We keep getting asked for a proper oil lamp by people who live aboard, and by people who want one on a table at home. I'd like us to make a gimbaled oil lamp with a flat wick and a glass chimney, about 10,000 a year. Rolling is what bothers them, not pitching. It should work at up to 45 degrees of heel either way and settle within 3 degrees of upright, full or empty. Under way it hangs on a cabin side on two 4 mm screws. At home it stands free: no tipping on a 15 degree slope, and no falling over if somebody pulls the full lamp 60 degrees aside and lets go.

Keep it under 500 mm high and 170 mm wide overall, with a foot no more than 140 mm across, because the shelves are narrow. Dry mass should be 1.3 kg at most. It needs at least half a litre of lamp oil, and filling mustn't mean taking the lamp off the wall. One finger should set the flame with less than 5 N. The glass must lift off without tools, yet stay put when the lamp swings. It lives in salt air and should suit a traditional cabin.

Owners must be able to buy spares, so stick to No. 1 sizes: wick 16 x 2 mm, 152 long; glass with a 63.5 mm foot, 114 mm bulge, 48 mm top and 225 mm height. We'll make the burner ourselves, but on the trade's 7/8 inch (22.2 mm) thread. I believe that's 14 to the inch; please check. We have presses, lathes, brazing, polishing and lacquering here, and the usual outside firms for castings, mouldings, machining, springs, plating, glass and textiles.

## Design

## What the rolling cabin asks for

The lamp has two homes. On a table its stand is upright. On a cabin side the stand lies level and the lamp hangs at 90 degrees to it. With 45 degrees of heel, the swing must be free to 135 degrees from the table position.

Full, the swinging parts weigh about 1.35 kg; I design for 14 N. On the wall that load hangs at the end of the stand, and this is the worst case for the stand's joints. On the table the same weight acts at the pivots, however low the font hangs, so it works against stability.

## Where to hang it, and how to keep it standing

| Choice | Taken | Alternative, and why it loses |
|---|---|---|
| Axes | One, parallel to the wall | Two axes need another ring and pair of pivots; the need is roll only |
| Pivot height | 257 mm, about flame height | At the font's rim, 180 mm, the empty lamp's centre of gravity (about 215 mm) would be 35 mm above the pivots, and it would capsize |
| Stability | 126 mm foot with 0.78 kg of iron | Without iron, the same tipping angle needs a foot of about 166 mm; the limit is 140 |
| Filling | Font lifts out of a ring | A font fixed in the cradle would have to be filled on the wall |
| Glass | Four springs | Rigid fingers can't follow the spread in size of blown glass |

The full lamp weighs 2.08 + 0.65 × 0.8 = 2.60 kg. Its effective centre of gravity is (1.35 × 257 + 1.25 × 39) / 2.60 = 152 mm up. The foot bears at a radius of 58.6 mm, so it tips at atan(58.6/152), about 21 degrees. Without the iron that falls to about 16, which leaves hardly any margin. The iron also raises the moment needed to tip the lamp from 1.05 to 1.49 N m, which helps when the cradle is let go. It costs the mass target; without it the lamp would weigh 2.08 − 0.78 = 1.30 kg, but 1.05 N m may not hold it when the full cradle is let go from 60 degrees. Will the buyer take 2.08 kg for that?

## Swinging freely, then stopping

A U-shaped yoke carries the cradle on two shoulder screws. Their 5 mm journals turn in 5.2 mm eyes. Each screw has 4.8 mm of thread engaged, in a bush and the strap behind it.

The yoke's arms spring against the bushes with about 4 N to damp the swing. Empty is the worst case for levelling: about 0.83 kg, centred 42 mm below the axis. At a friction of 0.25 the drag is 0.25 × (2 × 4 × 3.3 + 8.1 × 2.5) = 12 N mm. Against 8.1 × 42 = 340 N mm, the lamp stops within about 2 degrees. An 80 g weight in the bowl helps here; without it the figure is just over 3.

The bowl clears the yoke by 8 mm and the rivet head on it by 6.8. The cradle can turn right over: the glass top sweeps a radius of 189 mm and passes the rivet head by about 1 mm. Glass taller than that would touch there, but the 135 degrees needed keep the glass about 100 mm away.

On the wall, 14 N at 194.5 mm puts 2.7 N m on the stud. If its rivet worked loose, the 8 x 5 spigot would see about 92 MPa. The yoke's 10 x 3 bar sees about 55 MPa in torsion beside the neck; half-hard C260 yields in shear at about 200. The nut must clamp the neck with at least 2.7 N m / 2.1 mm = 1.3 kN, or its edge lifts off the cap; the torque for that is still to be set. The oblong spigot, a square under the neck and a tongue in the base keep the pivots square to the keyholes.

Hung only by its keyholes, the lamp would come off its screws when lifted 12 mm, and a bump from below could do that with the flame lit. So the base has two 8 mm holes, and the ballast a notch under each, for a screwdriver: with the font out, the owner tightens the wall screws. At 150 N each and a friction of 0.2 they hold 2 × 150 × 0.2 = 60 N against a lift, besides the full lamp's own 25 N.

## Oil below, air above

The bowl holds 0.65 litre up to its rim. The lid is rolled under the bowl's flange and soldered, and this hem stands on the seat ring. Held by weight alone, the font would drop out alight if the cradle were knocked right over. So two thumb screws, in short straps at the front and back of the ring, reach 2 mm over its rim; its side play is 0.3 mm. Four turns of each free it for filling. The collar's threaded neck turns down into the font. A dish round it catches drips, and a 1.5 mm breather returns them and lets air out.

The thread is 22.2 mm at 14 to the inch. A full external form is about 0.61 × 1.814 = 1.11 mm deep. In 1.5 mm sheet that leaves 0.39 mm, so the burner body is drawn from 2 mm. Burner joints near the flame are brazed or staked, never soft soldered.

Thirty-two slots, 410 mm² in all, feed air under the dome to the flame. Thirty-two holes, 200 mm², feed cooling air inside the glass.

## A wick moved by one finger

Two toothed wheels reach through windows in the wick tube and bite 0.9 mm into the 2 mm wick. One turn feeds about π × 8.2 = 26 mm. If the wick drags with 3 N, the 14 mm thumb wheel needs 3 × 26/44 = 1.8 N. Friction holds the setting.

## Holding glass without clamping it

Each spring presses with about 3 N. At a friction of 0.25 the four hold 3 N, against 2.1 N of glass. A guard ring, 3.6 mm clear of the bulge, catches the glass if it leans; the straps inside it leave 1.5 mm at two places.

## Pieces and processes at 10,000 a year

This volume justifies press tools. Brass suits the cabin and solders well; lacquer protects most of the polished outside, but not the hot dome.

| Pieces | Material | Process | What it asks of the shape |
|---|---|---|---|
| Base, lid, bowl, crown cap | C260 brass, 0.6 to 1.5 mm | Drawn, trimmed; base pierced | Rounded corners, no undercut before rolling |
| Collar, burner body | C260, 1.5 and 2 mm | Drawn, pierced, threaded | Wall left under the thread |
| Chimney rest, dome | C260, 0.8 and 0.4 mm | Drawn, pierced | Air holes clear of the bends |
| Yoke, straps | C260 strip | Pierced, cropped, bent | Holes clear of the bends |
| Guard ring, seat ring | C260 flat wire | Rolled, brazed | Constant section |
| Stud, wick shaft | C260 wire | Cold headed; thread or knurls rolled | Stepped, with rivet ends |
| Pivots, bushes, thumb screws | C360 brass | Turned from bar; thumb screws knurled | Thread reliefs, chamfers |
| Toothed wheels, thumb wheel | C260 | Blanked | Rounded teeth, sound webs |
| Wick tube; vent | C260 | Folded strip; cut tube | Seam brazed shut |
| Chimney springs | Phosphor bronze, 0.8 mm | Blanked, formed | Generous bends |
| Ballast | Cast iron, painted | Sand cast, drilled | Draft, no core |
| Bottom plate | DC01 steel, zinc plated | Drawn, pierced | Shallow cup |
| Weight | C10C steel, tinned | Cold formed | No undercut |
| Gasket | Cork, 2 mm | Die cut | Flat ring |

The glass, wick, M6 lock nut and large washer are bought.

## From leak test to lighting

1. Solder the weight into the bowl and the collar to the lid. Roll the lid under the bowl's flange, solder it and test for leaks.
2. Braze straps and rings in a jig; solder on the bushes and tap them with the straps.
3. Braze wick tube and vent into the burner body. Drop in the wick shaft with its wheels, stake the lugs through springs and rest, and feed in the wick.
4. Rivet the stud into the yoke. Clamp cap, base and ballast on it, with the ballast's notches under the base's holes, then roll the base's skirt under the bottom plate and tuck in its tongue.
5. Spring the yoke apart, put in the cradle and fit the pivots with thread locker.
6. Lower in the font and turn the thumb screws in over its rim. Screw on the burner with its gasket, then add dome and glass.

## Verdict against the brief

| Target | Verdict |
|---|---|
| 45 degrees of heel, on the wall | **Missed** until the heat on the cabin side, which then leans over the glass, is measured and its shield worked out; swing met in the one plane |
| Upright within 3 degrees | To be tested; about 2 worked out, empty |
| 15 degree slope | Met, about 21 full |
| Let go from 60 degrees, full | To be tested; I estimate it stands up to about 70 |
| Height 500, width 170, foot 140 mm | Met: 445, 152 over the knobs, 126 |
| Dry mass 1.3 kg | **Missed: 2.08 kg**, through the ballast |
| Half a litre; lamp stays on the wall for filling | Met: 0.65 litre, font lifts out once its two thumb screws are backed off |
| Flame set below 5 N | To be tested; 1.8 N rests on assumed wick drag |
| Glass off by hand, held in a swing | Lifts off by hand; grip to be tested |
| Two 4 mm screws | Met: keyholes 50 mm apart; tightened, the screws hold about 60 N against a lift. The lamp's overhang pulls each with (14 × 257 + 12 × 39) / 99 / 2 = 21 N, against 150 N of tightening |
| No. 1 wick and glass | Nominal sizes met: 16 x 2 mm wick in a 16.6 x 2.2 tube, 114 mm bulge between straps 117 apart. Trade glasses have yet to be gauged; a bulge over 117 needs the straps set further out |
| Trade burner thread | Diameter met; pitch to be tried with a trade burner before the tap is ordered |
| Salt air | To be tested; dome, chimney rest and stud have no lacquer, and spray can enter the base by its two holes. Zinc-plated steel and painted iron touch brass in there; if they rust, the plate must be brass and the iron better sealed |

Weak spots, all still open:
- The lamp must hang on a fore-and-aft cabin side to level the roll; the instructions must say so.
- At 45 degrees of heel the cabin side can lean over the glass, 257 / cos 45° − 188 = about 175 mm above its top. How hot it gets has to be measured. Wood there could char or catch fire, so the cabin side needs a brass heat shield with an air gap behind it, sized from that measurement. The model below doesn't have this shield, and I won't release the lamp without it.
- If the wall screws are left loose, it still comes off them when lifted 12 mm. The keyholes need a spring latch against that, which isn't drawn yet. Taking it down needs a screwdriver.
- Nothing locks the swing, so a push on the thumb wheel also moves the cradle. The flame test must be done with the cradle free; if one finger can't manage, the swing needs a lock.
- A wick wound too far comes out, which the instructions must say, and an inverted lamp leaks through its vents. Thumb screws left open don't hold the font if the cradle is knocked right over, so I have to add a catch that shuts by itself. Turning a full lamp over must still show whether vent, breather and the 3 mm drain under the toothed wheels need valves, and how much oil still runs out past the wick, where no valve can sit.
- The cork gasket's working temperature still has to be measured.

design.py (build123d, millimetres) builds the pieces and their assembly, and ends with product, the parts list, where each made piece names the folder of its shop programs. Its other words: bodies: what moves as one, the first standing still; joins: how the copies of a body hold; joints: a tree, each at 0 in the pose drawn; after: joints that move first; holds_by: the pair that keeps a setting, or hand, or load; stops: copies that meet at the end of a range; couples: gears, screws, belts and cables; order: each copy with the way it comes from, and how far; show: about six seconds of the product at work; comes_out: pulls right out; bends: pressed aside as the other moves; yearly: how many are made in a year; spec: the ratings, loads, sizes and flows of such a product.

FILE: design.py
"""Gimbaled brass oil lamp with a No. 1 flat-wick burner."""
from math import cos, radians, sin, sqrt, tan

from build123d import *


# Heights above the table
BALLAST_Z = 22
CROWN_Z = 57
YOKE_Z = 62.5  # underside of the yoke's bend
BOWL_Z = 73.5
RIM_Z = 180  # underside of the font's rim, which stands on the seat ring
COLLAR_Z = 208.5  # seat of the gasket
REST_Z = 218.5  # underside of the chimney rest
PIVOT_Z = 257
GUARD_Z = 316.5

# Stock
BASE_T, PLATE_T, FONT_T, REST_T, DOME_T, TUBE_T, GLASS_T = 0.8, 1.2, 0.6, 0.8, 0.4, 0.4, 1.5
COLLAR_T, BODY_T = 1.5, 2
YOKE_T, STRAP_T, RING_T, CAP_T, SPRING_T = 3, 2, 2, 1.5, 0.8
GAP, WIDE_GAP = 0.1, 0.15  # a side, where small and large pressings go into each other

# Stand. A pressing is given by the corners (r, z, radius) of one of its faces, from the axis outward.
CAP_R, CAP_H, CAP_CORNER = 16.5, 4.5, 3.5  # a stout cap spreads the neck's load over the base's flat top
CAP_FACE = [(0, CAP_H), (CAP_R, CAP_H, CAP_CORNER), (CAP_R, 0)]
BASE_R, BASE_H, BASE_TOP_R = 63, CROWN_Z - CAP_T, CAP_R - CAP_T - WIDE_GAP
BASE_FACE = [(0, BASE_H), (BASE_TOP_R, BASE_H, CAP_CORNER - CAP_T), (BASE_TOP_R, 52, 1.6), (53.5, 27, 3), (53.5, 20, 1.6), (BASE_R, 15, 4)]
PLATE_R, PLATE_H, PLATE_CORNER = BASE_R - BASE_T - WIDE_GAP, 12.7, 3 * PLATE_T
PLATE_FACE = [(0, 0), (PLATE_R, 0, PLATE_CORNER), (PLATE_R, PLATE_H)]
BASE_ROLL = [(BASE_R, 0, PLATE_CORNER + BASE_T), (57.5, 0)]  # skirt rolled under the bottom plate
TONGUE_R, TONGUE_H, TONGUE_ANGLE, TONGUE_SLOT = 55.5, 3, 6, (2, 6.2)  # the skirt's tongue keys the plate, so that the keyholes lie square to the yoke
KEYHOLE_D, KEYHOLE_W, KEYHOLE_X, KEYHOLE_Y = 9, 4.5, 25, (28, 40)  # for two 4 mm wall screws
DRIVER_D, DRIVER_NOTCH = 8, (10, 10.8, 12)  # a screwdriver goes through the base and past the ballast, to tighten the wall screws
DRIVER_PLACES = [(x, KEYHOLE_Y[1]) for x in (-KEYHOLE_X, KEYHOLE_X)]
SOCKET_HOLE = 18  # in the bottom plate, to reach the nut
BALLAST_R, BALLAST_H, BALLAST_HOLE = 46, BASE_H - BASE_T - BALLAST_Z, 8.5
BALLAST_FACE = [(0, BALLAST_H), (12, BALLAST_H, 1), (12.5, 28, 3), (BALLAST_R - 0.2, 7, 3), (BALLAST_R, 0)]
NECK_D, NECK_H, NECK_ROUND = 16, YOKE_Z - CROWN_Z, 1.5
STUD_D, STUD_PITCH, STUD_L = 6, 1, 46  # M6
KEY, KEY_ROUND, KEY_L = 6.4, 1, 3  # a square under the neck, so that the stud can't turn in cap and base
SPIGOT, SPIGOT_ROUND, RIVET_SPREAD, RIVET_H = (8, 5), 1.5, 1.5, 1.2  # oblong, so that the yoke can't turn on the stud
PENNY_D, PENNY_HOLE, PENNY_T = 25, 6.4, 1.5
NUT_AF, NUT_H, INSERT_D, INSERT_H = 10, 5.2, (9.4, 8), 1.8
YOKE_W, YOKE_FLAT, YOKE_TIP_R = 10, NECK_D - 2 * NECK_ROUND, 5.5
PINCH = 2  # degrees that each free arm of the yoke leans further in: it rubs on its bush with about 4 N and damps the swing

# Cradle
STRAP_W, STRAP_X = 8, 58.5  # width, inner face
STRAP_FOOT_Z, CRANK_Z, CRANK_ANGLE, STRAP_BEND_R = 168, 177, 35, 3
GUARD_H, SEAT_H = 5, 8
GUARD_R = sqrt((STRAP_X + STRAP_T) ** 2 + (STRAP_W / 2) ** 2)  # inside, over the straps' corners
BUSH_D, BUSH_L = 8, 4
EYE_D, EYE_PLAY, END_PLAY = 5.2, 0.2, 0.5
YOKE_X = STRAP_X + STRAP_T + BUSH_L  # inner face
YOKE_BEND_R = YOKE_X - YOKE_FLAT / 2
JOURNAL_D, JOURNAL_L = EYE_D - EYE_PLAY, YOKE_T + END_PLAY
RELIEF_D, RELIEF_L, CHAMFER = 3, 1.2, 0.5  # at the ends of a thread
PIVOT_THREAD, PIVOT_PITCH, PIVOT_L = 4, 0.7, BUSH_L + STRAP_T + CHAMFER  # M4 through bush and strap; only its chamfer stands out
KNOB_D, KNOB_L, KNOB_ROUND, KNOB_NECK_D, KNOB_NECK_L = 12, 8, 2.5, 7, 1

# Font
BOWL_R, BOWL_TIP_R, BOWL_TIP_ANGLE = 52, 38, 50
RIM_R, HEM_R = 56.5, BOWL_R + 2 * FONT_T
LIP_R, LIP_H = RIM_R - FONT_T - WIDE_GAP, 5.5  # the bowl's lip inside the lid
SEAT_R = BOWL_R + 0.3  # the font lifts out of its ring, to be filled or emptied
FOOT_X = SEAT_R + RING_T  # inner face of a strap's foot
SCREW_Z, SCREW_L, SCREW_HEAD_T = RIM_Z + 9.5, BUSH_L + STRAP_T + 4, 1.5  # two thumb screws reach over the font's rim and keep it in its ring
SCREW_OUT = 15 * 360  # degrees that take a thumb screw right out; four turns free the font
THREAD_D, THREAD_PITCH = 22.2, round(25.4 / 14, 3)  # the No. 1 burner's 7/8 inch, coarse at 14 threads an inch
CORE_D = 20.8  # a wide core, which leaves more wall in the collar
COLLAR_R, COLLAR_H = 25.5, 5
COLLAR_NECK_L, TROUGH_R = 8, 18.5  # a neck turned down into the font, and a drip trough round it
BREATHER_D, BREATHER_X = 1.5, 16.6  # drains the trough, and lets out the air that stands round the neck
COLLAR_FACE = [(CORE_D / 2, -COLLAR_NECK_L), (CORE_D / 2, 0, 3), (TROUGH_R, 0, 2), (21.5, COLLAR_H, 2.4), (COLLAR_R, COLLAR_H, 2.4), (COLLAR_R, -COLLAR_T)]
LID_H, LID_NECK_R, LID_HOLE = 31, COLLAR_R - COLLAR_T - GAP, 44  # the lid's neck inside the collar
LID_FACE = [(0, LID_H), (LID_NECK_R, LID_H, 1.8), (LID_NECK_R, 26.7, 1.2), (48, 14.5, 2), (49, 11, 1.2), (52.5, 10, 1.8), (53.5, 7, 1.2), (RIM_R, 6.5, 1.8)]
LID_ROLL = [(RIM_R, 0, 1.8), (HEM_R, 0)]
WEIGHT_D, WEIGHT_H, WEIGHT_ROUND = 40, 11, 1.5

# Burner, in its own frame: the flame slot and the wick shaft lie along y
BURNER_TURN = 15
SPRING_ANGLES = (45, 135, 225, 315)
LEG_Z, DOME_Z, GLASS_Z = REST_Z - SPRING_T, REST_Z + REST_T, REST_Z + REST_T + DOME_T  # on the body lie the springs' legs, the rest, the dome's flange and the glass
GASKET_D, GASKET_HOLE, GASKET_T, GASKET_SQUEEZE = 31, 24.5, 2, 0.3
BODY_Z = COLLAR_Z + GASKET_T - GASKET_SQUEEZE
BODY_R, BODY_H, SHANK_L, RUN_OUT = 17.5, LEG_Z - BODY_Z, 9.5, 1.8  # the shank ends above the end of the collar's neck
BODY_FACE = [(0, -SHANK_L), (THREAD_D / 2, -SHANK_L, 2.7), (THREAD_D / 2, 0, 1), (BODY_R, 0, 3), (BODY_R, BODY_H)]
LUG_FLANK, LUG_H = 10.8, SPRING_T + REST_T  # a lug of the body goes through each spring and the rest; its flanks lie this far from x and y
LUG_SPREAD, LUG_HEAD_H = 0.6, 0.6  # as staked
DRAIN_D, DRAIN_X = 3, -5.5  # from the wheel chamber back to the font
REST_R, REST_LIP = 35.2, 3.5  # inside its lip
COVER_R, COVER_H = 12.3, 7  # the rest's middle covers the wheel chamber
REST_FACE = [(0, COVER_H), (COVER_R, COVER_H, 2), (COVER_R, REST_T, 0.8), (REST_R, REST_T, 0.8), (REST_R, REST_LIP)]
AIR_COUNT, AIR_PITCH = 8, 9  # openings from one spring to the next, and degrees between them
AIR_ANGLES = [angle + 45 + (k - (AIR_COUNT - 1) / 2) * AIR_PITCH for angle in SPRING_ANGLES for k in range(AIR_COUNT)]
AIR_SLOT_R, AIR_SLOT = 21, (7.2, 1.9)  # under the dome, 410 mm2 for the flame
AIR_R, AIR_D = 28.2, 2.8  # through rest and flange, 200 mm2 for the glass
DOME_R, DOME_H, FLANGE_R = 25.5, 31.5, 32.5
TAB_R, TAB_W, TAB_L, TAB_SLOT = 33.5, 6, 2.5, 1.2  # two tabs dip through the rest and keep the flame slot in line with the wick
BAY_R, BAY_W = 29, 6  # the flange is cut back, so that it lifts out past the springs
DOME_FACE = [(0, DOME_H), (13.5, DOME_H, 7.5), (16.5, 24, 0.8), (19.5, 23.5, 1.4), (19.5, 14.5, 1.5), (23, 12.5, 2), (23.5, 8, 1), (DOME_R, 7, 1.2),
             (DOME_R, DOME_T, 0.8), (TAB_R, DOME_T, 0.8), (TAB_R, -TAB_L)]
SLOT_W, SLOT_Z = 7, 24.5  # the flame slot's width, and its round floor above the dome's foot
WICK, WICK_TOP_Z = (2, 16), 257  # No. 1 flat wick, 5/8 inch
WICK_L = 152
TUBE_BORE, TUBE_Z, TUBE_L = (2.2, 16.6), 198, 44
TUBE_SLOT = tuple(size + 2 * (TUBE_T + GAP) for size in TUBE_BORE)
VENT_D, VENT_T, VENT_X, VENT_Z, VENT_L = 2.5, 0.4, 5, BODY_Z - SHANK_L, 28  # flush with the body's floor
WHEEL_D, WHEEL_T, WHEEL_HOLE = 10, 0.8, 3.7
WHEEL_TEETH, TOOTH_ROOT_D, TOOTH_POINT_D, TOOTH_ROUND = 12, 7.4, 10.7, 0.3  # the rounded points lie on WHEEL_D
WHEEL_Y, BITE = 4, 0.9  # either side of the middle; depth of the teeth in the wick
SHAFT_D, SPACER_D, KNURL_D, STEM_D, SHAFT_PLAY = 3.5, 4.5, WHEEL_HOLE + 0.09, 2.8, 0.2
SHAFT_X, SHAFT_Z = -(WICK[0] / 2 - BITE + WHEEL_D / 2), REST_Z - (SHAFT_D + SHAFT_PLAY) / 2  # in two notches of the body, shut by the rest
SPACER_Y, KNURL_Y, STEM_Y, TIP_Y, THUMB_Y = WHEEL_Y - WHEEL_T / 2, 5.2, 13.7, -18, 52  # along the shaft
SHAFT_STEPS = [(SPACER_D / 2, SPACER_Y), (KNURL_D / 2, SPACER_Y), (KNURL_D / 2, KNURL_Y), (SHAFT_D / 2, KNURL_Y + CHAMFER), (SHAFT_D / 2, STEM_Y), (STEM_D / 2, STEM_Y)]
SHAFT_LINE = [(0, TIP_Y), (STEM_D / 2, TIP_Y), *[(r, -y) for r, y in SHAFT_STEPS[::-1]], *SHAFT_STEPS, (STEM_D / 2, THUMB_Y), (0, THUMB_Y)]
DROP = 3  # how far the shaft sinks into its notches
WINDOW, WINDOW_Z = (1.6, 9 + DROP), SHAFT_Z + DROP / 2  # for a toothed wheel
SQUARE, PEEN_D, PEEN_H = 2, 3.6, 0.6  # the thumb wheel's seat and rivet head
THUMB_D, THUMB_T, THUMB_NOTCHES, NOTCH_D = 14, 1.2, 16, 1.4  # behind the dome

# Chimney and its springs
FOOT_D, BULGE_D, TOP_D, CHIMNEY_H = 63.5, 114, 48, 225  # No. 1 chimney foot, 2 1/2 inch
CHIMNEY_FACE = [(FOOT_D / 2, 0), (FOOT_D / 2, 44.5, 8), (BULGE_D / 2, 64.5, 42), (BULGE_D / 2, 112.5, 60), (TOP_D / 2, 166.5, 75), (TOP_D / 2, CHIMNEY_H)]
SPRING_W, SPRING_ROUND, KNEE_X, KNEE_R, WAIST_R = 4, 1.5, 34.6, 2.4, 10
LEAN, FLARE, FLARE_L = 15, 30, 8  # a long flare, which leads the glass in from 2.5 mm aside
PRELOAD = 5  # degrees that a free spring leans further in, for about 3 N on the glass
LEG_W, LEG_X, LEG_L = 8, 13, 20  # the wide leg under the rest
ARM_L = (KNEE_X + KNEE_R * cos(radians(LEAN)) - WAIST_R * (1 - cos(radians(LEAN))) - FOOT_D / 2) / sin(radians(LEAN))

UP = (Align.CENTER, Align.CENTER, Align.MIN)
DOWN = (Align.CENTER, Align.CENTER, Align.MAX)


def rounded(corners):
    """The line through corners (r, z, radius)."""
    with BuildLine() as path:
        FilletPolyline(*[c[:2] for c in corners], radius=[c[2] for c in corners[1:-1]])
    return path.wire()


def wall(line, thickness, side):
    """The upright section of a sheet that lies on one side of a line."""
    with BuildSketch(Plane.XZ) as section:
        with BuildLine():
            add(line)
            offset(amount=thickness, side=side)
        make_face()
    return section.sketch


def bowl_line():
    side_r = (BOWL_R - BOWL_TIP_R * sin(radians(BOWL_TIP_ANGLE))) / (1 - sin(radians(BOWL_TIP_ANGLE)))
    with BuildLine() as path:
        tip = JernArc((0, 0), (1, 0), BOWL_TIP_R, BOWL_TIP_ANGLE)
        side = JernArc(tip @ 1, tip % 1, side_r, 90 - BOWL_TIP_ANGLE)
        flange = RIM_Z + FONT_T - BOWL_Z
        FilletPolyline(side @ 1, (BOWL_R, flange), (LIP_R, flange), (LIP_R, RIM_Z + LIP_H - BOWL_Z), radius=2 * FONT_T)
    return path.wire()


def key(play=0):
    with BuildSketch() as square:
        RectangleRounded(KEY + play, KEY + play, KEY_ROUND)
    return square.sketch


def base_shell(roll=BASE_ROLL):
    with BuildPart() as shell:
        revolve(wall(rounded(BASE_FACE + roll), BASE_T, Side.RIGHT), Axis.Z)
        extrude(key(GAP), BASE_H, mode=Mode.SUBTRACT)
        with Locations(*DRIVER_PLACES):
            Hole(DRIVER_D / 2)
    return shell.part


def make_base():
    tongue = wall(rounded([BASE_ROLL[-1], (TONGUE_R, 0, 2 * BASE_T), (TONGUE_R, TONGUE_H)]), BASE_T, Side.RIGHT)
    with BuildPart() as base:
        add(base_shell())
        revolve(tongue.rotate(Axis.Z, -TONGUE_ANGLE / 2), Axis.Z, TONGUE_ANGLE)
    return base.part


def make_crown_cap():
    with BuildPart() as cap:
        revolve(wall(rounded(CAP_FACE), CAP_T, Side.RIGHT), Axis.Z)
        extrude(key(GAP), CAP_H, mode=Mode.SUBTRACT)
    return cap.part


def plate_openings():
    with BuildSketch() as openings:
        for x in (-KEYHOLE_X, KEYHOLE_X):
            with Locations((x, KEYHOLE_Y[0])):
                Circle(KEYHOLE_D / 2)
            SlotCenterPoint((x, sum(KEYHOLE_Y) / 2), (x, KEYHOLE_Y[1]), KEYHOLE_W)
        with Locations((TONGUE_R + BASE_T, 0)):
            Rectangle(*TONGUE_SLOT)
    return openings.sketch


def make_bottom_plate():
    with BuildPart() as plate:
        revolve(wall(rounded(PLATE_FACE), PLATE_T, Side.LEFT), Axis.Z)
        extrude(plate_openings(), PLATE_T, mode=Mode.SUBTRACT)
        Hole(SOCKET_HOLE / 2)
    return plate.part


def make_ballast():
    """The iron loader of the foot, which the stud's nut draws up under the crown."""
    with BuildPart() as ballast:
        with BuildSketch(Plane.XZ):
            with BuildLine():
                add(rounded(BALLAST_FACE))
                Polyline(BALLAST_FACE[-1], (0, 0), BALLAST_FACE[0])
            make_face()
        revolve(axis=Axis.Z)
        Hole(BALLAST_HOLE / 2)
        with Locations(*DRIVER_PLACES):  # notches in the rim, cast with draft
            Cone(DRIVER_NOTCH[0] / 2, DRIVER_NOTCH[1] / 2, DRIVER_NOTCH[2], align=UP, mode=Mode.SUBTRACT)
    return ballast.part


def spigot(spread=0):
    with BuildSketch() as oblong:
        RectangleRounded(SPIGOT[0] + 2 * spread, SPIGOT[1] + 2 * spread, SPIGOT_ROUND + spread)
    return oblong.sketch


def make_stud(riveted=True):
    """The neck between base and yoke: squared and threaded below, riveted over above."""
    with BuildPart() as stud:
        Cylinder(NECK_D / 2, NECK_H, align=UP)
        fillet(stud.edges().filter_by(GeomType.CIRCLE), NECK_ROUND)
        extrude(key(), -KEY_L)
        Cylinder(STUD_D / 2, STUD_L, align=DOWN)
        chamfer(stud.edges().sort_by(Axis.Z)[0], CHAMFER)
        extrude(spigot(), NECK_H + YOKE_T)
        if riveted:
            extrude(Pos(0, 0, NECK_H + YOKE_T) * spigot(RIVET_SPREAD), RIVET_H)
            fillet(stud.edges().group_by(Axis.Z)[-1], 0.8 * RIVET_H)
    return stud.part


def make_yoke():
    eye_z = PIVOT_Z - YOKE_Z
    inside = [(-YOKE_X, eye_z + YOKE_W), (-YOKE_X, YOKE_T, YOKE_BEND_R), (YOKE_X, YOKE_T, YOKE_BEND_R), (YOKE_X, eye_z + YOKE_W)]
    with BuildPart() as yoke:
        extrude(wall(rounded(inside), YOKE_T, Side.RIGHT), YOKE_W / 2, both=True)
        with BuildSketch(Plane.YZ):  # the round tips and their eyes
            Rectangle(2 * YOKE_W, 2 * eye_z)
            with Locations((0, eye_z)):
                Circle(YOKE_TIP_R)
                Circle(EYE_D / 2, mode=Mode.SUBTRACT)
        extrude(amount=2 * YOKE_X, both=True, mode=Mode.INTERSECT)
        extrude(spigot(GAP / 2), YOKE_T, mode=Mode.SUBTRACT)
    return yoke.part


def make_strap(eye_z=PIVOT_Z, top_z=GUARD_Z + GUARD_H):
    """Its origin is the threaded eye, on the inner face. The foot is cranked in under the font's rim."""
    crank, low = STRAP_X - FOOT_X, CRANK_Z - eye_z
    inside = [(0, top_z - eye_z), (0, low + crank / tan(radians(CRANK_ANGLE)), STRAP_BEND_R), (-crank, low, STRAP_BEND_R + STRAP_T), (-crank, STRAP_FOOT_Z - eye_z)]
    with BuildPart() as strap:
        extrude(wall(rounded(inside), STRAP_T, Side.LEFT), STRAP_W / 2, both=True)
        with Locations(Plane.YZ):
            Hole(PIVOT_THREAD / 2)
    return strap.part


def make_short_strap():
    """Carries a thumb screw."""
    return make_strap(SCREW_Z, SCREW_Z + STRAP_W / 2)


def make_thumb_screw():
    """Its head (z = 0) seats on a bush; its end stands over the font's rim."""
    with BuildPart() as screw:
        extrude(notched_disc(), SCREW_HEAD_T)
        Cylinder(RELIEF_D / 2, RELIEF_L, align=DOWN)
        with Locations((0, 0, -RELIEF_L)):
            Cylinder(PIVOT_THREAD / 2, SCREW_L - RELIEF_L, align=DOWN)
        chamfer(screw.edges().sort_by(Axis.Z)[0], CHAMFER)
    return screw.part


def sleeve(outer_d, inner_d, height):
    with BuildPart() as ring:
        Cylinder(outer_d / 2, height, align=UP)
        Hole(inner_d / 2)
    return ring.part


def make_guard_ring():
    return sleeve(2 * (GUARD_R + RING_T), 2 * GUARD_R, GUARD_H)  # drawn without its brazed butt seam


def make_seat_ring():
    return sleeve(2 * (SEAT_R + RING_T), 2 * SEAT_R, SEAT_H)  # drawn without its brazed butt seam


def make_pivot_bush():
    """Soldered to the strap and tapped with it, so that the pivot has more than a diameter of thread."""
    return sleeve(BUSH_D, PIVOT_THREAD, BUSH_L)


def make_pivot():
    """A shoulder screw with a round knob. The shoulder (z = 0) seats on the bush; the journal turns in the yoke."""
    with BuildPart() as pivot:
        with Locations((0, 0, JOURNAL_L + KNOB_NECK_L)):
            Cylinder(KNOB_D / 2, KNOB_L - KNOB_NECK_L, align=UP)
        fillet(pivot.edges().filter_by(GeomType.CIRCLE), KNOB_ROUND)
        with Locations((0, 0, JOURNAL_L)):
            Cylinder(KNOB_NECK_D / 2, KNOB_L / 2, align=UP)
        Cylinder(JOURNAL_D / 2, JOURNAL_L, align=UP)
        Cylinder(RELIEF_D / 2, RELIEF_L, align=DOWN)
        with Locations((0, 0, -RELIEF_L)):
            Cylinder(PIVOT_THREAD / 2, PIVOT_L - RELIEF_L, align=DOWN)
        chamfer(pivot.edges().sort_by(Axis.Z)[0], CHAMFER)
    return pivot.part


def make_bowl():
    with BuildPart() as bowl:
        revolve(wall(bowl_line(), FONT_T, Side.LEFT), Axis.Z)
    return bowl.part

def make_lid(roll=LID_ROLL):
    """Its rim is rolled flat under the bowl's flange and soldered."""
    with BuildPart() as lid:
        revolve(wall(rounded(LID_FACE + roll), FONT_T, Side.RIGHT), Axis.Z)
        Hole(LID_HOLE / 2)
    return lid.part


def make_weight():
    """Ballast that lies in the bottom of the bowl."""
    seat_r = BOWL_TIP_R - FONT_T - GAP
    with BuildPart() as weight:
        with BuildSketch(Plane.XZ) as section:
            Rectangle(WEIGHT_D / 2, WEIGHT_H, align=(Align.MIN, Align.MIN))
            with Locations((0, seat_r)):
                Circle(seat_r, mode=Mode.INTERSECT)
            fillet(section.vertices().group_by(Axis.X)[-1], WEIGHT_ROUND)
        revolve(axis=Axis.Z)
    return weight.part


def make_collar():
    with BuildPart() as collar:
        revolve(wall(rounded(COLLAR_FACE), COLLAR_T, Side.RIGHT), Axis.Z)
        Hole(THREAD_D / 2)
        with Locations((BREATHER_X, 0)):
            Hole(BREATHER_D / 2)
    return collar.part


def make_gasket():
    return sleeve(GASKET_D, GASKET_HOLE, GASKET_T)


def tube_and_vent():
    """The openings for wick tube and vent, alike in the body's floor and in the rest."""
    with BuildSketch() as openings:
        SlotOverall(TUBE_SLOT[1], TUBE_SLOT[0], rotation=90)
        with Locations((VENT_X, 0)):
            Circle(VENT_D / 2 + GAP)
    return openings.sketch


def lugs(spread=0):
    """The section of the body's four lugs, whose flanks follow the ways of the trimming cams."""
    with BuildSketch() as section:
        Circle(BODY_R)
        Circle(BODY_R - BODY_T, mode=Mode.SUBTRACT)
        for turn in (0, 90):
            Rectangle(3 * BODY_R, 2 * LUG_FLANK, rotation=turn, mode=Mode.SUBTRACT)
        if spread:
            offset(amount=spread)
    return section.sketch


def body_cup(lug_h):
    with BuildPart() as cup:
        revolve(wall(rounded(BODY_FACE), BODY_T, Side.LEFT), Axis.Z)
        extrude(Pos(0, 0, BODY_H) * lugs(), lug_h)
        extrude(tube_and_vent(), -SHANK_L, mode=Mode.SUBTRACT)
        with Locations((DRAIN_X, 0)):
            Hole(DRAIN_D / 2)
        with BuildSketch(Plane.XZ):  # the wick shaft's bearings, open at the top
            with Locations((SHAFT_X, SHAFT_Z - BODY_Z + DROP / 2)):
                SlotCenterToCenter(DROP, STEM_D + SHAFT_PLAY, rotation=90)
        extrude(amount=BODY_R, both=True, mode=Mode.SUBTRACT)
    return cup.part


def make_burner_body():
    """Its lugs are staked over the rest, and hold it and the springs without solder."""
    with BuildPart() as body:
        add(body_cup(LUG_H))
        extrude(Pos(0, 0, BODY_H + LUG_H) * lugs(LUG_SPREAD), LUG_HEAD_H)
    return body.part


def air_places(radius):
    return [Rot(0, 0, angle) * Pos(radius, 0) for angle in AIR_ANGLES]

def rest_slots():
    """For the air under the dome, the dome's tabs and the body's lugs."""
    with BuildSketch() as slots:
        with Locations(*air_places(AIR_SLOT_R)):
            SlotOverall(*AIR_SLOT)
        with PolarLocations(TAB_R - TAB_SLOT / 4, 2):
            SlotCenterToCenter(TAB_W, TAB_SLOT, rotation=90)
        add(lugs(GAP))
    return slots.sketch


def make_chimney_rest():
    with BuildPart() as rest:
        revolve(wall(rounded(REST_FACE), REST_T, Side.RIGHT), Axis.Z)
        extrude(tube_and_vent(), COVER_H, mode=Mode.SUBTRACT)
        extrude(rest_slots(), REST_T, mode=Mode.SUBTRACT)
        with Locations(*air_places(AIR_R)):
            Hole(AIR_D / 2)
    return rest.part


def make_dome():
    """The chimney stands on its flange and keeps it down; with the chimney off it lifts away, to trim the wick and brush the rest."""
    with BuildPart() as dome:
        revolve(wall(rounded(DOME_FACE), DOME_T, Side.RIGHT), Axis.Z)
        with BuildSketch():  # the rim is cut back to a flange with two tabs and four bays
            Circle(FLANGE_R)
            Rectangle(3 * TAB_R, TAB_W)
            with PolarLocations(BAY_R + BAY_W / 2, len(SPRING_ANGLES), SPRING_ANGLES[0]):
                RectangleRounded(BAY_W, BAY_W, 1, mode=Mode.SUBTRACT)
        extrude(amount=2 * DOME_H, both=True, mode=Mode.INTERSECT)
        with Locations(*air_places(AIR_R)):
            Hole(AIR_D / 2)
        with BuildSketch(Plane.XZ):
            with Locations((0, DOME_H + SLOT_W)):
                SlotOverall(2 * (DOME_H + SLOT_W - SLOT_Z), SLOT_W, rotation=90)
        extrude(amount=DOME_R, both=True, mode=Mode.SUBTRACT)
    return dome.part


def make_wick_tube():
    """Folded from strip, with the seam in the face away from the toothed wheels."""
    with BuildPart() as tube:
        with BuildSketch():
            SlotOverall(TUBE_BORE[1] + 2 * TUBE_T, TUBE_BORE[0] + 2 * TUBE_T, rotation=90)
            SlotOverall(TUBE_BORE[1], TUBE_BORE[0], rotation=90, mode=Mode.SUBTRACT)
            Rectangle(TUBE_BORE[0], GAP, align=(Align.MIN, Align.CENTER), mode=Mode.SUBTRACT)
        extrude(amount=TUBE_L)
        with BuildSketch(Plane.YZ):
            with Locations((-WHEEL_Y, WINDOW_Z - TUBE_Z), (WHEEL_Y, WINDOW_Z - TUBE_Z)):
                SlotOverall(WINDOW[1], WINDOW[0], rotation=90)
        extrude(amount=-TUBE_BORE[0], mode=Mode.SUBTRACT)
    return tube.part


def make_vent():
    return sleeve(VENT_D, VENT_D - 2 * VENT_T, VENT_L)


def make_wick_shaft(riveted=True):
    """z = 0 is the middle of the wick. A toothed wheel is pressed on from each end, over a short knurl and up to a shoulder.
    Two more shoulders hold the shaft endwise between the body's walls; the square end is riveted over the thumb wheel."""
    with BuildPart() as shaft:
        with BuildSketch(Plane.XZ):
            Polygon(*SHAFT_LINE, align=None)
        revolve(axis=Axis.Z)
        with Locations((0, 0, THUMB_Y)):
            Box(SQUARE, SQUARE, THUMB_T, align=UP)
        if riveted:
            with Locations((0, 0, THUMB_Y + THUMB_T)):
                Cylinder(PEEN_D / 2, PEEN_H, align=UP)
    return shaft.part


def star():
    with BuildSketch() as teeth:
        Polygon(*[Vector((TOOTH_ROOT_D if k % 2 else TOOTH_POINT_D) / 2, 0).rotate(Axis.Z, k * 180 / WHEEL_TEETH) for k in range(2 * WHEEL_TEETH)], align=None)
        fillet(teeth.vertices(), TOOTH_ROUND)
    return teeth.sketch


def make_toothed_wheel():
    with BuildPart() as wheel:
        extrude(star(), WHEEL_T)
        Hole(WHEEL_HOLE / 2)
    return wheel.part


def notched_disc():
    with BuildSketch() as disc:
        Circle(THUMB_D / 2)
        with PolarLocations(THUMB_D / 2 + NOTCH_D / 4, THUMB_NOTCHES):
            Circle(NOTCH_D / 2, mode=Mode.SUBTRACT)
    return disc.sketch


def make_thumb_wheel():
    with BuildPart() as wheel:
        extrude(notched_disc(), THUMB_T)
        Box(SQUARE + GAP, SQUARE + GAP, THUMB_T, align=UP, mode=Mode.SUBTRACT)
    return wheel.part


def spring_leg():
    with BuildSketch() as leg:
        with Locations((LEG_X + LEG_L / 2, 0)):
            RectangleRounded(LEG_L, LEG_W, SPRING_ROUND)
        add(lugs(GAP), rotation=-SPRING_ANGLES[0], mode=Mode.SUBTRACT)
    return leg.sketch


def make_chimney_spring():
    """A strip: out under the rest, up and in to the glass, flared at the tip as a lead-in. z = 0 is the top of its leg."""
    with BuildLine() as inside:
        start = Line((LEG_X + LEG_L, 0), (KNEE_X, 0))
        knee = JernArc(start @ 1, start % 1, KNEE_R, 90 + LEAN)
        arm = Line(knee @ 1, knee @ 1 + (knee % 1) * ARM_L)
        waist = JernArc(arm @ 1, arm % 1, WAIST_R, -LEAN - FLARE)
        Line(waist @ 1, waist @ 1 + (waist % 1) * FLARE_L)
    with BuildPart() as spring:
        extrude(wall(inside.wire(), SPRING_T, Side.RIGHT), SPRING_W / 2, both=True)
        fillet(spring.faces().sort_by(Axis.Z)[-1].edges().sort_by(SortBy.LENGTH)[:2], SPRING_ROUND)
        extrude(spring_leg(), -SPRING_T)
    return spring.part


def make_wick():
    with BuildPart() as wick:
        with BuildSketch():
            SlotOverall(WICK[1], WICK[0], rotation=90)
        extrude(amount=-WICK_L)
    return wick.part


def make_chimney():
    with BuildPart() as chimney:
        revolve(wall(rounded(CHIMNEY_FACE), GLASS_T, Side.LEFT), Axis.Z)
        fillet(chimney.faces().filter_by(Plane.XY).edges(), 0.4 * GLASS_T)  # fire-polished rims
    return chimney.part


def make_penny_washer():
    return sleeve(PENNY_D, PENNY_HOLE, PENNY_T)


def make_lock_nut():
    with BuildPart() as nut:
        with BuildSketch():
            RegularPolygon(NUT_AF / 2, 6, major_radius=False)
        extrude(amount=NUT_H)
        with Locations((0, 0, NUT_H)):
            Cone(INSERT_D[0] / 2, INSERT_D[1] / 2, INSERT_H, align=UP)
        Hole(STUD_D / 2)
    return nut.part


PENNY_Z = BALLAST_Z - PENNY_T
BURNER = Rot(0, 0, BURNER_TURN)
WINDER = BURNER * Pos(SHAFT_X, 0, SHAFT_Z) * Rot(-90, 0, 0)
SIDES = [Rot(0, 0, angle) * Pos(0, 0, PIVOT_Z) for angle in (0, 180)]
ENDS = [Rot(0, 0, angle) * Pos(0, 0, SCREW_Z) for angle in (90, 270)]  # back and front

if __name__ == "__main__":
    strap, bush, pivot, spring, wheel = make_strap(), make_pivot_bush(), make_pivot(), make_chimney_spring(), make_toothed_wheel()
    short_strap, thumb_screw = make_short_strap(), make_thumb_screw()
    assembly = Compound(children=[
        make_base(),  # Base-1
        Pos(0, 0, BASE_T) * make_bottom_plate(),  # Bottom plate-1
        Pos(0, 0, CROWN_Z - CAP_H) * make_crown_cap(),  # Crown cap-1
        Pos(0, 0, CROWN_Z) * make_stud(),  # Stud-1
        Pos(0, 0, BALLAST_Z) * make_ballast(),  # Ballast-1
        Pos(0, 0, PENNY_Z) * make_penny_washer(),  # Penny washer-1
        Pos(0, 0, PENNY_Z) * Rot(180, 0, 0) * make_lock_nut(),  # Lock nut-1
        Pos(0, 0, YOKE_Z) * make_yoke(),  # Yoke-1
        *[side * Pos(STRAP_X, 0, 0) * strap for side in SIDES],  # Strap
        *[end * Pos(STRAP_X, 0, 0) * short_strap for end in ENDS],  # Short strap
        *[side * Pos(STRAP_X + STRAP_T, 0, 0) * Rot(0, 90, 0) * bush for side in SIDES + ENDS],  # Pivot bush
        *[side * Pos(YOKE_X, 0, 0) * Rot(0, 90, 0) * pivot for side in SIDES],  # Pivot
        *[end * Pos(YOKE_X, 0, 0) * Rot(0, 90, 0) * thumb_screw for end in ENDS],  # Thumb screw
        Pos(0, 0, GUARD_Z) * make_guard_ring(),  # Guard ring-1
        Pos(0, 0, RIM_Z - SEAT_H) * make_seat_ring(),  # Seat ring-1
        Pos(0, 0, BOWL_Z) * make_bowl(),  # Bowl-1
        Pos(0, 0, BOWL_Z + FONT_T + GAP) * make_weight(),  # Weight-1
        Pos(0, 0, RIM_Z) * make_lid(),  # Lid-1
        Pos(0, 0, COLLAR_Z) * make_collar(),  # Collar-1
        Pos(0, 0, COLLAR_Z) * make_gasket(),  # Gasket-1
        BURNER * Pos(0, 0, BODY_Z) * make_burner_body(),  # Burner body-1
        BURNER * Pos(0, 0, TUBE_Z) * make_wick_tube(),  # Wick tube-1
        BURNER * Pos(VENT_X, 0, VENT_Z) * make_vent(),  # Vent-1
        BURNER * Pos(0, 0, REST_Z) * make_chimney_rest(),  # Chimney rest-1
        *[BURNER * Rot(0, 0, angle) * Pos(0, 0, REST_Z) * spring for angle in SPRING_ANGLES],  # Chimney spring
        BURNER * Pos(0, 0, DOME_Z) * make_dome(),  # Dome-1
        WINDER * make_wick_shaft(),  # Wick shaft-1
        *[WINDER * Pos(0, 0, y - WHEEL_T / 2) * wheel for y in (-WHEEL_Y, WHEEL_Y)],  # Toothed wheel
        WINDER * Pos(0, 0, THUMB_Y) * make_thumb_wheel(),  # Thumb wheel-1
        BURNER * Pos(0, 0, WICK_TOP_Z) * make_wick(),  # Wick-1
        Pos(0, 0, GLASS_Z) * make_chimney(),  # Chimney-1
    ])


def made(name, material="brass C260", finish="brass", **more):
    return {name: {"folder": name.lower().replace(" ", "_"), "material": material, "finish": finish, **more}}


def thread(male, d, pitch, start, end):
    return [{"male": male, "d": d, "pitch": pitch, "from": start, "to": end}]


def put(copy, way, travel):
    return {"put": [copy], "from": way, "travel": travel}


def level(angle):
    return [cos(radians(angle)), sin(radians(angle)), 0]


ABOVE, BELOW, RIGHT, LEFT = [0, 0, 1], [0, 0, -1], [1, 0, 0], [-1, 0, 0]
BACK = level(BURNER_TURN + 90)
SPRINGS = [f"Chimney spring-{k + 1}" for k in range(len(SPRING_ANGLES))]

product = {
    "name": "Gimbaled brass oil lamp",
    "yearly": 10000,
    "pieces": {
        **made("Base", set=True),
        **made("Bottom plate", "steel DC01", "zinc steel"),
        **made("Crown cap"),
        **made("Ballast", "cast iron", "black paint"),
        **made("Stud", set=True, threads=thread(True, STUD_D, STUD_PITCH, [0, 0, -STUD_L], [0, 0, -KEY_L - 1.5 * STUD_PITCH])),
        **made("Yoke"),  # yoke, straps and rings are half-hard strip, and the wick shaft hard wire; C260 is named without its temper
        **made("Strap", threads=thread(False, PIVOT_THREAD, PIVOT_PITCH, [0, 0, 0], [STRAP_T, 0, 0])),
        **made("Short strap", threads=thread(False, PIVOT_THREAD, PIVOT_PITCH, [0, 0, 0], [STRAP_T, 0, 0])),
        **made("Pivot bush", "brass C360", threads=thread(False, PIVOT_THREAD, PIVOT_PITCH, [0, 0, 0], [0, 0, BUSH_L])),
        **made("Pivot", "brass C360", threads=thread(True, PIVOT_THREAD, PIVOT_PITCH, [0, 0, -PIVOT_L], [0, 0, -RELIEF_L])),
        **made("Thumb screw", "brass C360", threads=thread(True, PIVOT_THREAD, PIVOT_PITCH, [0, 0, -SCREW_L], [0, 0, -RELIEF_L])),
        **made("Guard ring"),
        **made("Seat ring"),
        **made("Bowl"),
        **made("Weight", "cold-heading steel C10C", "tin"),
        **made("Lid", set=True),
        **made("Collar", threads=thread(False, THREAD_D, THREAD_PITCH, [0, 0, -COLLAR_NECK_L], [0, 0, -1])),
        **made("Gasket", "cork", "cork"),
        **made("Burner body", set=True, threads=thread(True, THREAD_D, THREAD_PITCH, [0, 0, 2 - SHANK_L], [0, 0, -RUN_OUT])),
        **made("Wick tube"),
        **made("Vent"),
        **made("Chimney rest"),
        **made("Chimney spring", "phosphor bronze", "phosphor bronze", flexible=True),
        **made("Dome"),
        **made("Wick shaft", set=True),
        **made("Toothed wheel"),
        **made("Thumb wheel"),
        "Penny washer": {"bought": "large or penny washer M6, 25 x 1.5, zinc steel", "material": "mild steel", "finish": "zinc steel", "grams": 5.4},
        "Lock nut": {"bought": "ISO7040 M6"},
        "Wick": {"bought": "flat woven cotton lamp wick No. 1, 16 x 2 x 152", "material": "cotton fabric", "finish": "#f2eee0 fabric", "grams": 3},
        "Chimney": {"bought": "glass lamp chimney No. 1, foot 63.5, bulge 114, 225 high", "material": "glass", "finish": "clear", "grams": 210},
    },
    "bodies": {
        "stand": ["Base-1", "Bottom plate-1", "Crown cap-1", "Stud-1", "Ballast-1", "Penny washer-1", "Lock nut-1", "Yoke-1"],
        "cradle": ["Strap-1", "Strap-2", "Short strap-1", "Short strap-2", *[f"Pivot bush-{k}" for k in (1, 2, 3, 4)], "Pivot-1", "Pivot-2", "Guard ring-1", "Seat ring-1"],
        "back screw": ["Thumb screw-1"],
        "front screw": ["Thumb screw-2"],
        "font": ["Bowl-1", "Weight-1", "Lid-1", "Collar-1", "Gasket-1"],
        "burner": ["Burner body-1", "Wick tube-1", "Vent-1", "Chimney rest-1", *SPRINGS],
        "dome": ["Dome-1"],
        "winder": ["Wick shaft-1", "Toothed wheel-1", "Toothed wheel-2", "Thumb wheel-1"],
        "wick": ["Wick-1"],
        "chimney": ["Chimney-1"],
    },
    "joins": [
        ["Stud-1", "Yoke-1", "stake"],
        ["Base-1", "Bottom plate-1", "crimp"],
        *[[strap, ring, "solder"] for strap in ("Strap-1", "Strap-2") for ring in ("Guard ring-1", "Seat ring-1")],  # silver brazed by torch
        *[[f"Short strap-{k}", "Seat ring-1", "solder"] for k in (1, 2)],  # in the same jig
        *[[f"Pivot bush-{k}", f"Strap-{k}", "solder"] for k in (1, 2)],  # tin-antimony soft solder, as in the font
        *[[f"Pivot bush-{k + 2}", f"Short strap-{k}", "solder"] for k in (1, 2)],
        *[[f"Pivot-{k}", f"Pivot bush-{k}", "glue"] for k in (1, 2)],  # thread locker
        ["Weight-1", "Bowl-1", "solder"],
        ["Collar-1", "Lid-1", "solder"],
        ["Lid-1", "Bowl-1", "solder"],  # rolled first, then sealed and tested for leaks; no heat comes near it after that
        *[[copy, "Burner body-1", "solder"] for copy in ("Wick tube-1", "Vent-1")],  # silver brazed by torch, in one heat with the tube's seam
        *[["Burner body-1", copy, "stake"] for copy in ("Chimney rest-1", *SPRINGS)],
        ["Toothed wheel-1", "Wick shaft-1", "press"],  # on the knurl
        ["Toothed wheel-2", "Wick shaft-1", "press"],
        ["Wick shaft-1", "Thumb wheel-1", "stake"],
    ],

    "joints": [
        {"name": "swing", "type": "hinge", "on": "stand", "moves": "cradle", "at": [0, 0, PIVOT_Z], "axis": RIGHT, "holds_by": "load"},
        {"name": "free back", "type": "screw", "on": "cradle", "moves": "back screw", "at": [0, YOKE_X, SCREW_Z], "axis": [0, 1, 0], "pitch": PIVOT_PITCH, "range": [0, SCREW_OUT], "comes_out": True},
        {"name": "free front", "type": "screw", "on": "cradle", "moves": "front screw", "at": [0, -YOKE_X, SCREW_Z], "axis": [0, -1, 0], "pitch": PIVOT_PITCH, "range": [0, SCREW_OUT], "comes_out": True},
        {"name": "take out", "type": "slide", "on": "cradle", "moves": "font", "at": [0, 0, RIM_Z], "axis": ABOVE, "range": [0, 250], "after": {"free back": SCREW_OUT, "free front": SCREW_OUT}, "comes_out": True, "holds_by": "hand"},
        {"name": "unscrew", "type": "screw", "on": "font", "moves": "burner", "at": [0, 0, BODY_Z], "axis": ABOVE, "pitch": THREAD_PITCH, "range": [0, 3.5 * 360], "comes_out": True},
        {"name": "wind", "type": "hinge", "on": "burner", "moves": "winder", "at": list(WINDER.position), "axis": level(BURNER_TURN - 90), "holds_by": ["Toothed wheel-1", "Wick-1"]},
        {"name": "feed", "type": "slide", "on": "burner", "moves": "wick", "at": [0, 0, SHAFT_Z], "axis": ABOVE, "range": [-19, 135], "comes_out": True, "holds_by": ["Toothed wheel-1", "Wick-1"]},
        # Lifted clear, the chimney is in the hand. Seated, the springs grip it with more than its weight, and the guard ring catches it if it is knocked
        {"name": "lift", "type": "slide", "on": "burner", "moves": "chimney", "at": [0, 0, GLASS_Z], "axis": ABOVE, "range": [0, 110], "comes_out": True, "holds_by": "hand"},
        {"name": "open", "type": "slide", "on": "burner", "moves": "dome", "at": [0, 0, DOME_Z], "axis": ABOVE, "range": [0, 45], "after": {"lift": 110}, "comes_out": True, "holds_by": "hand"},
    ],
    "stops": [
        {"joint": "take out", "at": 0, "between": ["Lid-1", "Seat ring-1"]},
        {"joint": "lift", "at": 0, "between": ["Chimney-1", "Dome-1"]},
        {"joint": "open", "at": 0, "between": ["Dome-1", "Chimney rest-1"]},
    ],
    "bends": [[copy, "Chimney-1"] for copy in SPRINGS],
    "couples": [{"follows": "feed", "drive": "wind", "between": ["Wick-1", "Toothed wheel-1"], "friction": True}],  # the teeth of both wheels bite the weave
    "order": [
        {"group": "font", "steps": [
            {"put": ["Bowl-1"]},
            put("Weight-1", ABOVE, 120),
            {"group": "top", "steps": [{"put": ["Lid-1"]}, put("Collar-1", ABOVE, 20)]},
            put("@top", ABOVE, 20)]},
        {"group": "cradle", "steps": [
            {"put": ["Seat ring-1"]},
            put("Strap-1", RIGHT, 20),
            put("Strap-2", LEFT, 20),
            put("Short strap-1", [0, 1, 0], 20),
            put("Short strap-2", [0, -1, 0], 20),
            put("Guard ring-1", ABOVE, 20),
            put("Pivot bush-1", RIGHT, 10),
            put("Pivot bush-2", LEFT, 10),
            put("Pivot bush-3", [0, 1, 0], 10),
            put("Pivot bush-4", [0, -1, 0], 10)]},
        {"group": "winder", "steps": [
            {"put": ["Wick shaft-1"]},
            put("Toothed wheel-1", level(BURNER_TURN - 90), 20),
            put("Toothed wheel-2", BACK, 55),
            put("Thumb wheel-1", BACK, 10)]},
        {"group": "cup", "steps": [
            {"put": ["Burner body-1"]},
            put("Wick tube-1", ABOVE, 40),
            put("Vent-1", ABOVE, 50),
            {"put": ["@winder"], "path": [[0, 0, DROP], [-1.6 * c for c in level(BURNER_TURN)], [0, 0, 35]]}]},
        {"group": "burner", "steps": [
            {"put": ["Chimney rest-1"]},  # upside down in the staking nest
            *[put(copy, level(BURNER_TURN + angle), 25) for copy, angle in zip(SPRINGS, SPRING_ANGLES)],
            put("@cup", BELOW, 30),
            put("Wick-1", BELOW, 70)]},  # drawn in by turning the thumb wheel
        {"group": "fork", "steps": [{"put": ["Stud-1"]}, put("Yoke-1", ABOVE, 10)]},
        {"put": ["Base-1"]},
        put("Crown cap-1", ABOVE, 10),
        put("@fork", ABOVE, 55),
        put("Ballast-1", BELOW, 70),
        put("Penny washer-1", BELOW, 60),
        put("Lock nut-1", BELOW, 60),
        put("Bottom plate-1", BELOW, 25),
        put("@cradle", [0, -1, 0], 140),  # the yoke's arms are sprung apart for it
        put("Pivot-1", RIGHT, 15),
        put("Pivot-2", LEFT, 15),
        put("@font", ABOVE, 260),
        put("Thumb screw-1", [0, 1, 0], 15),
        put("Thumb screw-2", [0, -1, 0], 15),
        put("Gasket-1", ABOVE, 120),
        put("@burner", ABOVE, 230),
        put("Dome-1", ABOVE, 110),
        put("Chimney-1", ABOVE, 110),
    ],
    "show": [
        {"move": {"lift": 70}, "seconds": 0.8},
        {"move": {"wind": -150}, "seconds": 0.8},
        {"light": True, "seconds": 0.4},
        {"move": {"lift": 0}, "seconds": 0.8},
        {"move": {"swing": 35}, "seconds": 0.9},
        {"move": {"swing": -35}, "seconds": 1.4},
        {"move": {"swing": 0}, "seconds": 0.9},
    ],
    "spec": {
        "size": [2 * (YOKE_X + JOURNAL_L + KNOB_L), 2 * (YOKE_X + SCREW_HEAD_T), GLASS_Z + CHIMNEY_H],
        "grams": 2080,
        "work": [{"drive": "wind", "by": "finger", "out": "feed", "travel": 26, "newtons": 3}],
        "loads": [{"on": "Bowl-1", "newtons": 6, "way": BELOW},  # a full font, on the table
                  {"on": "Bowl-1", "newtons": 14, "way": [0, -1, 0], "at": [0, 0, PIVOT_Z]}],  # all that swings, on the wall, with the yoke level
        "hot": {"Dome-1": 250},
        "flows": [{"of": "air", "bar": 0, "in": [28, 0, SHAFT_Z], "out": [0, 0, GLASS_Z + CHIMNEY_H - 5], "bore": 1.5},  # the draught
                  {"of": "air", "bar": 0, "in": [BREATHER_X, 0, COLLAR_Z - 3], "out": [COLLAR_R + 3, 0, SHAFT_Z], "bore": 1}],  # from the top of the font, through the breather
    },
}
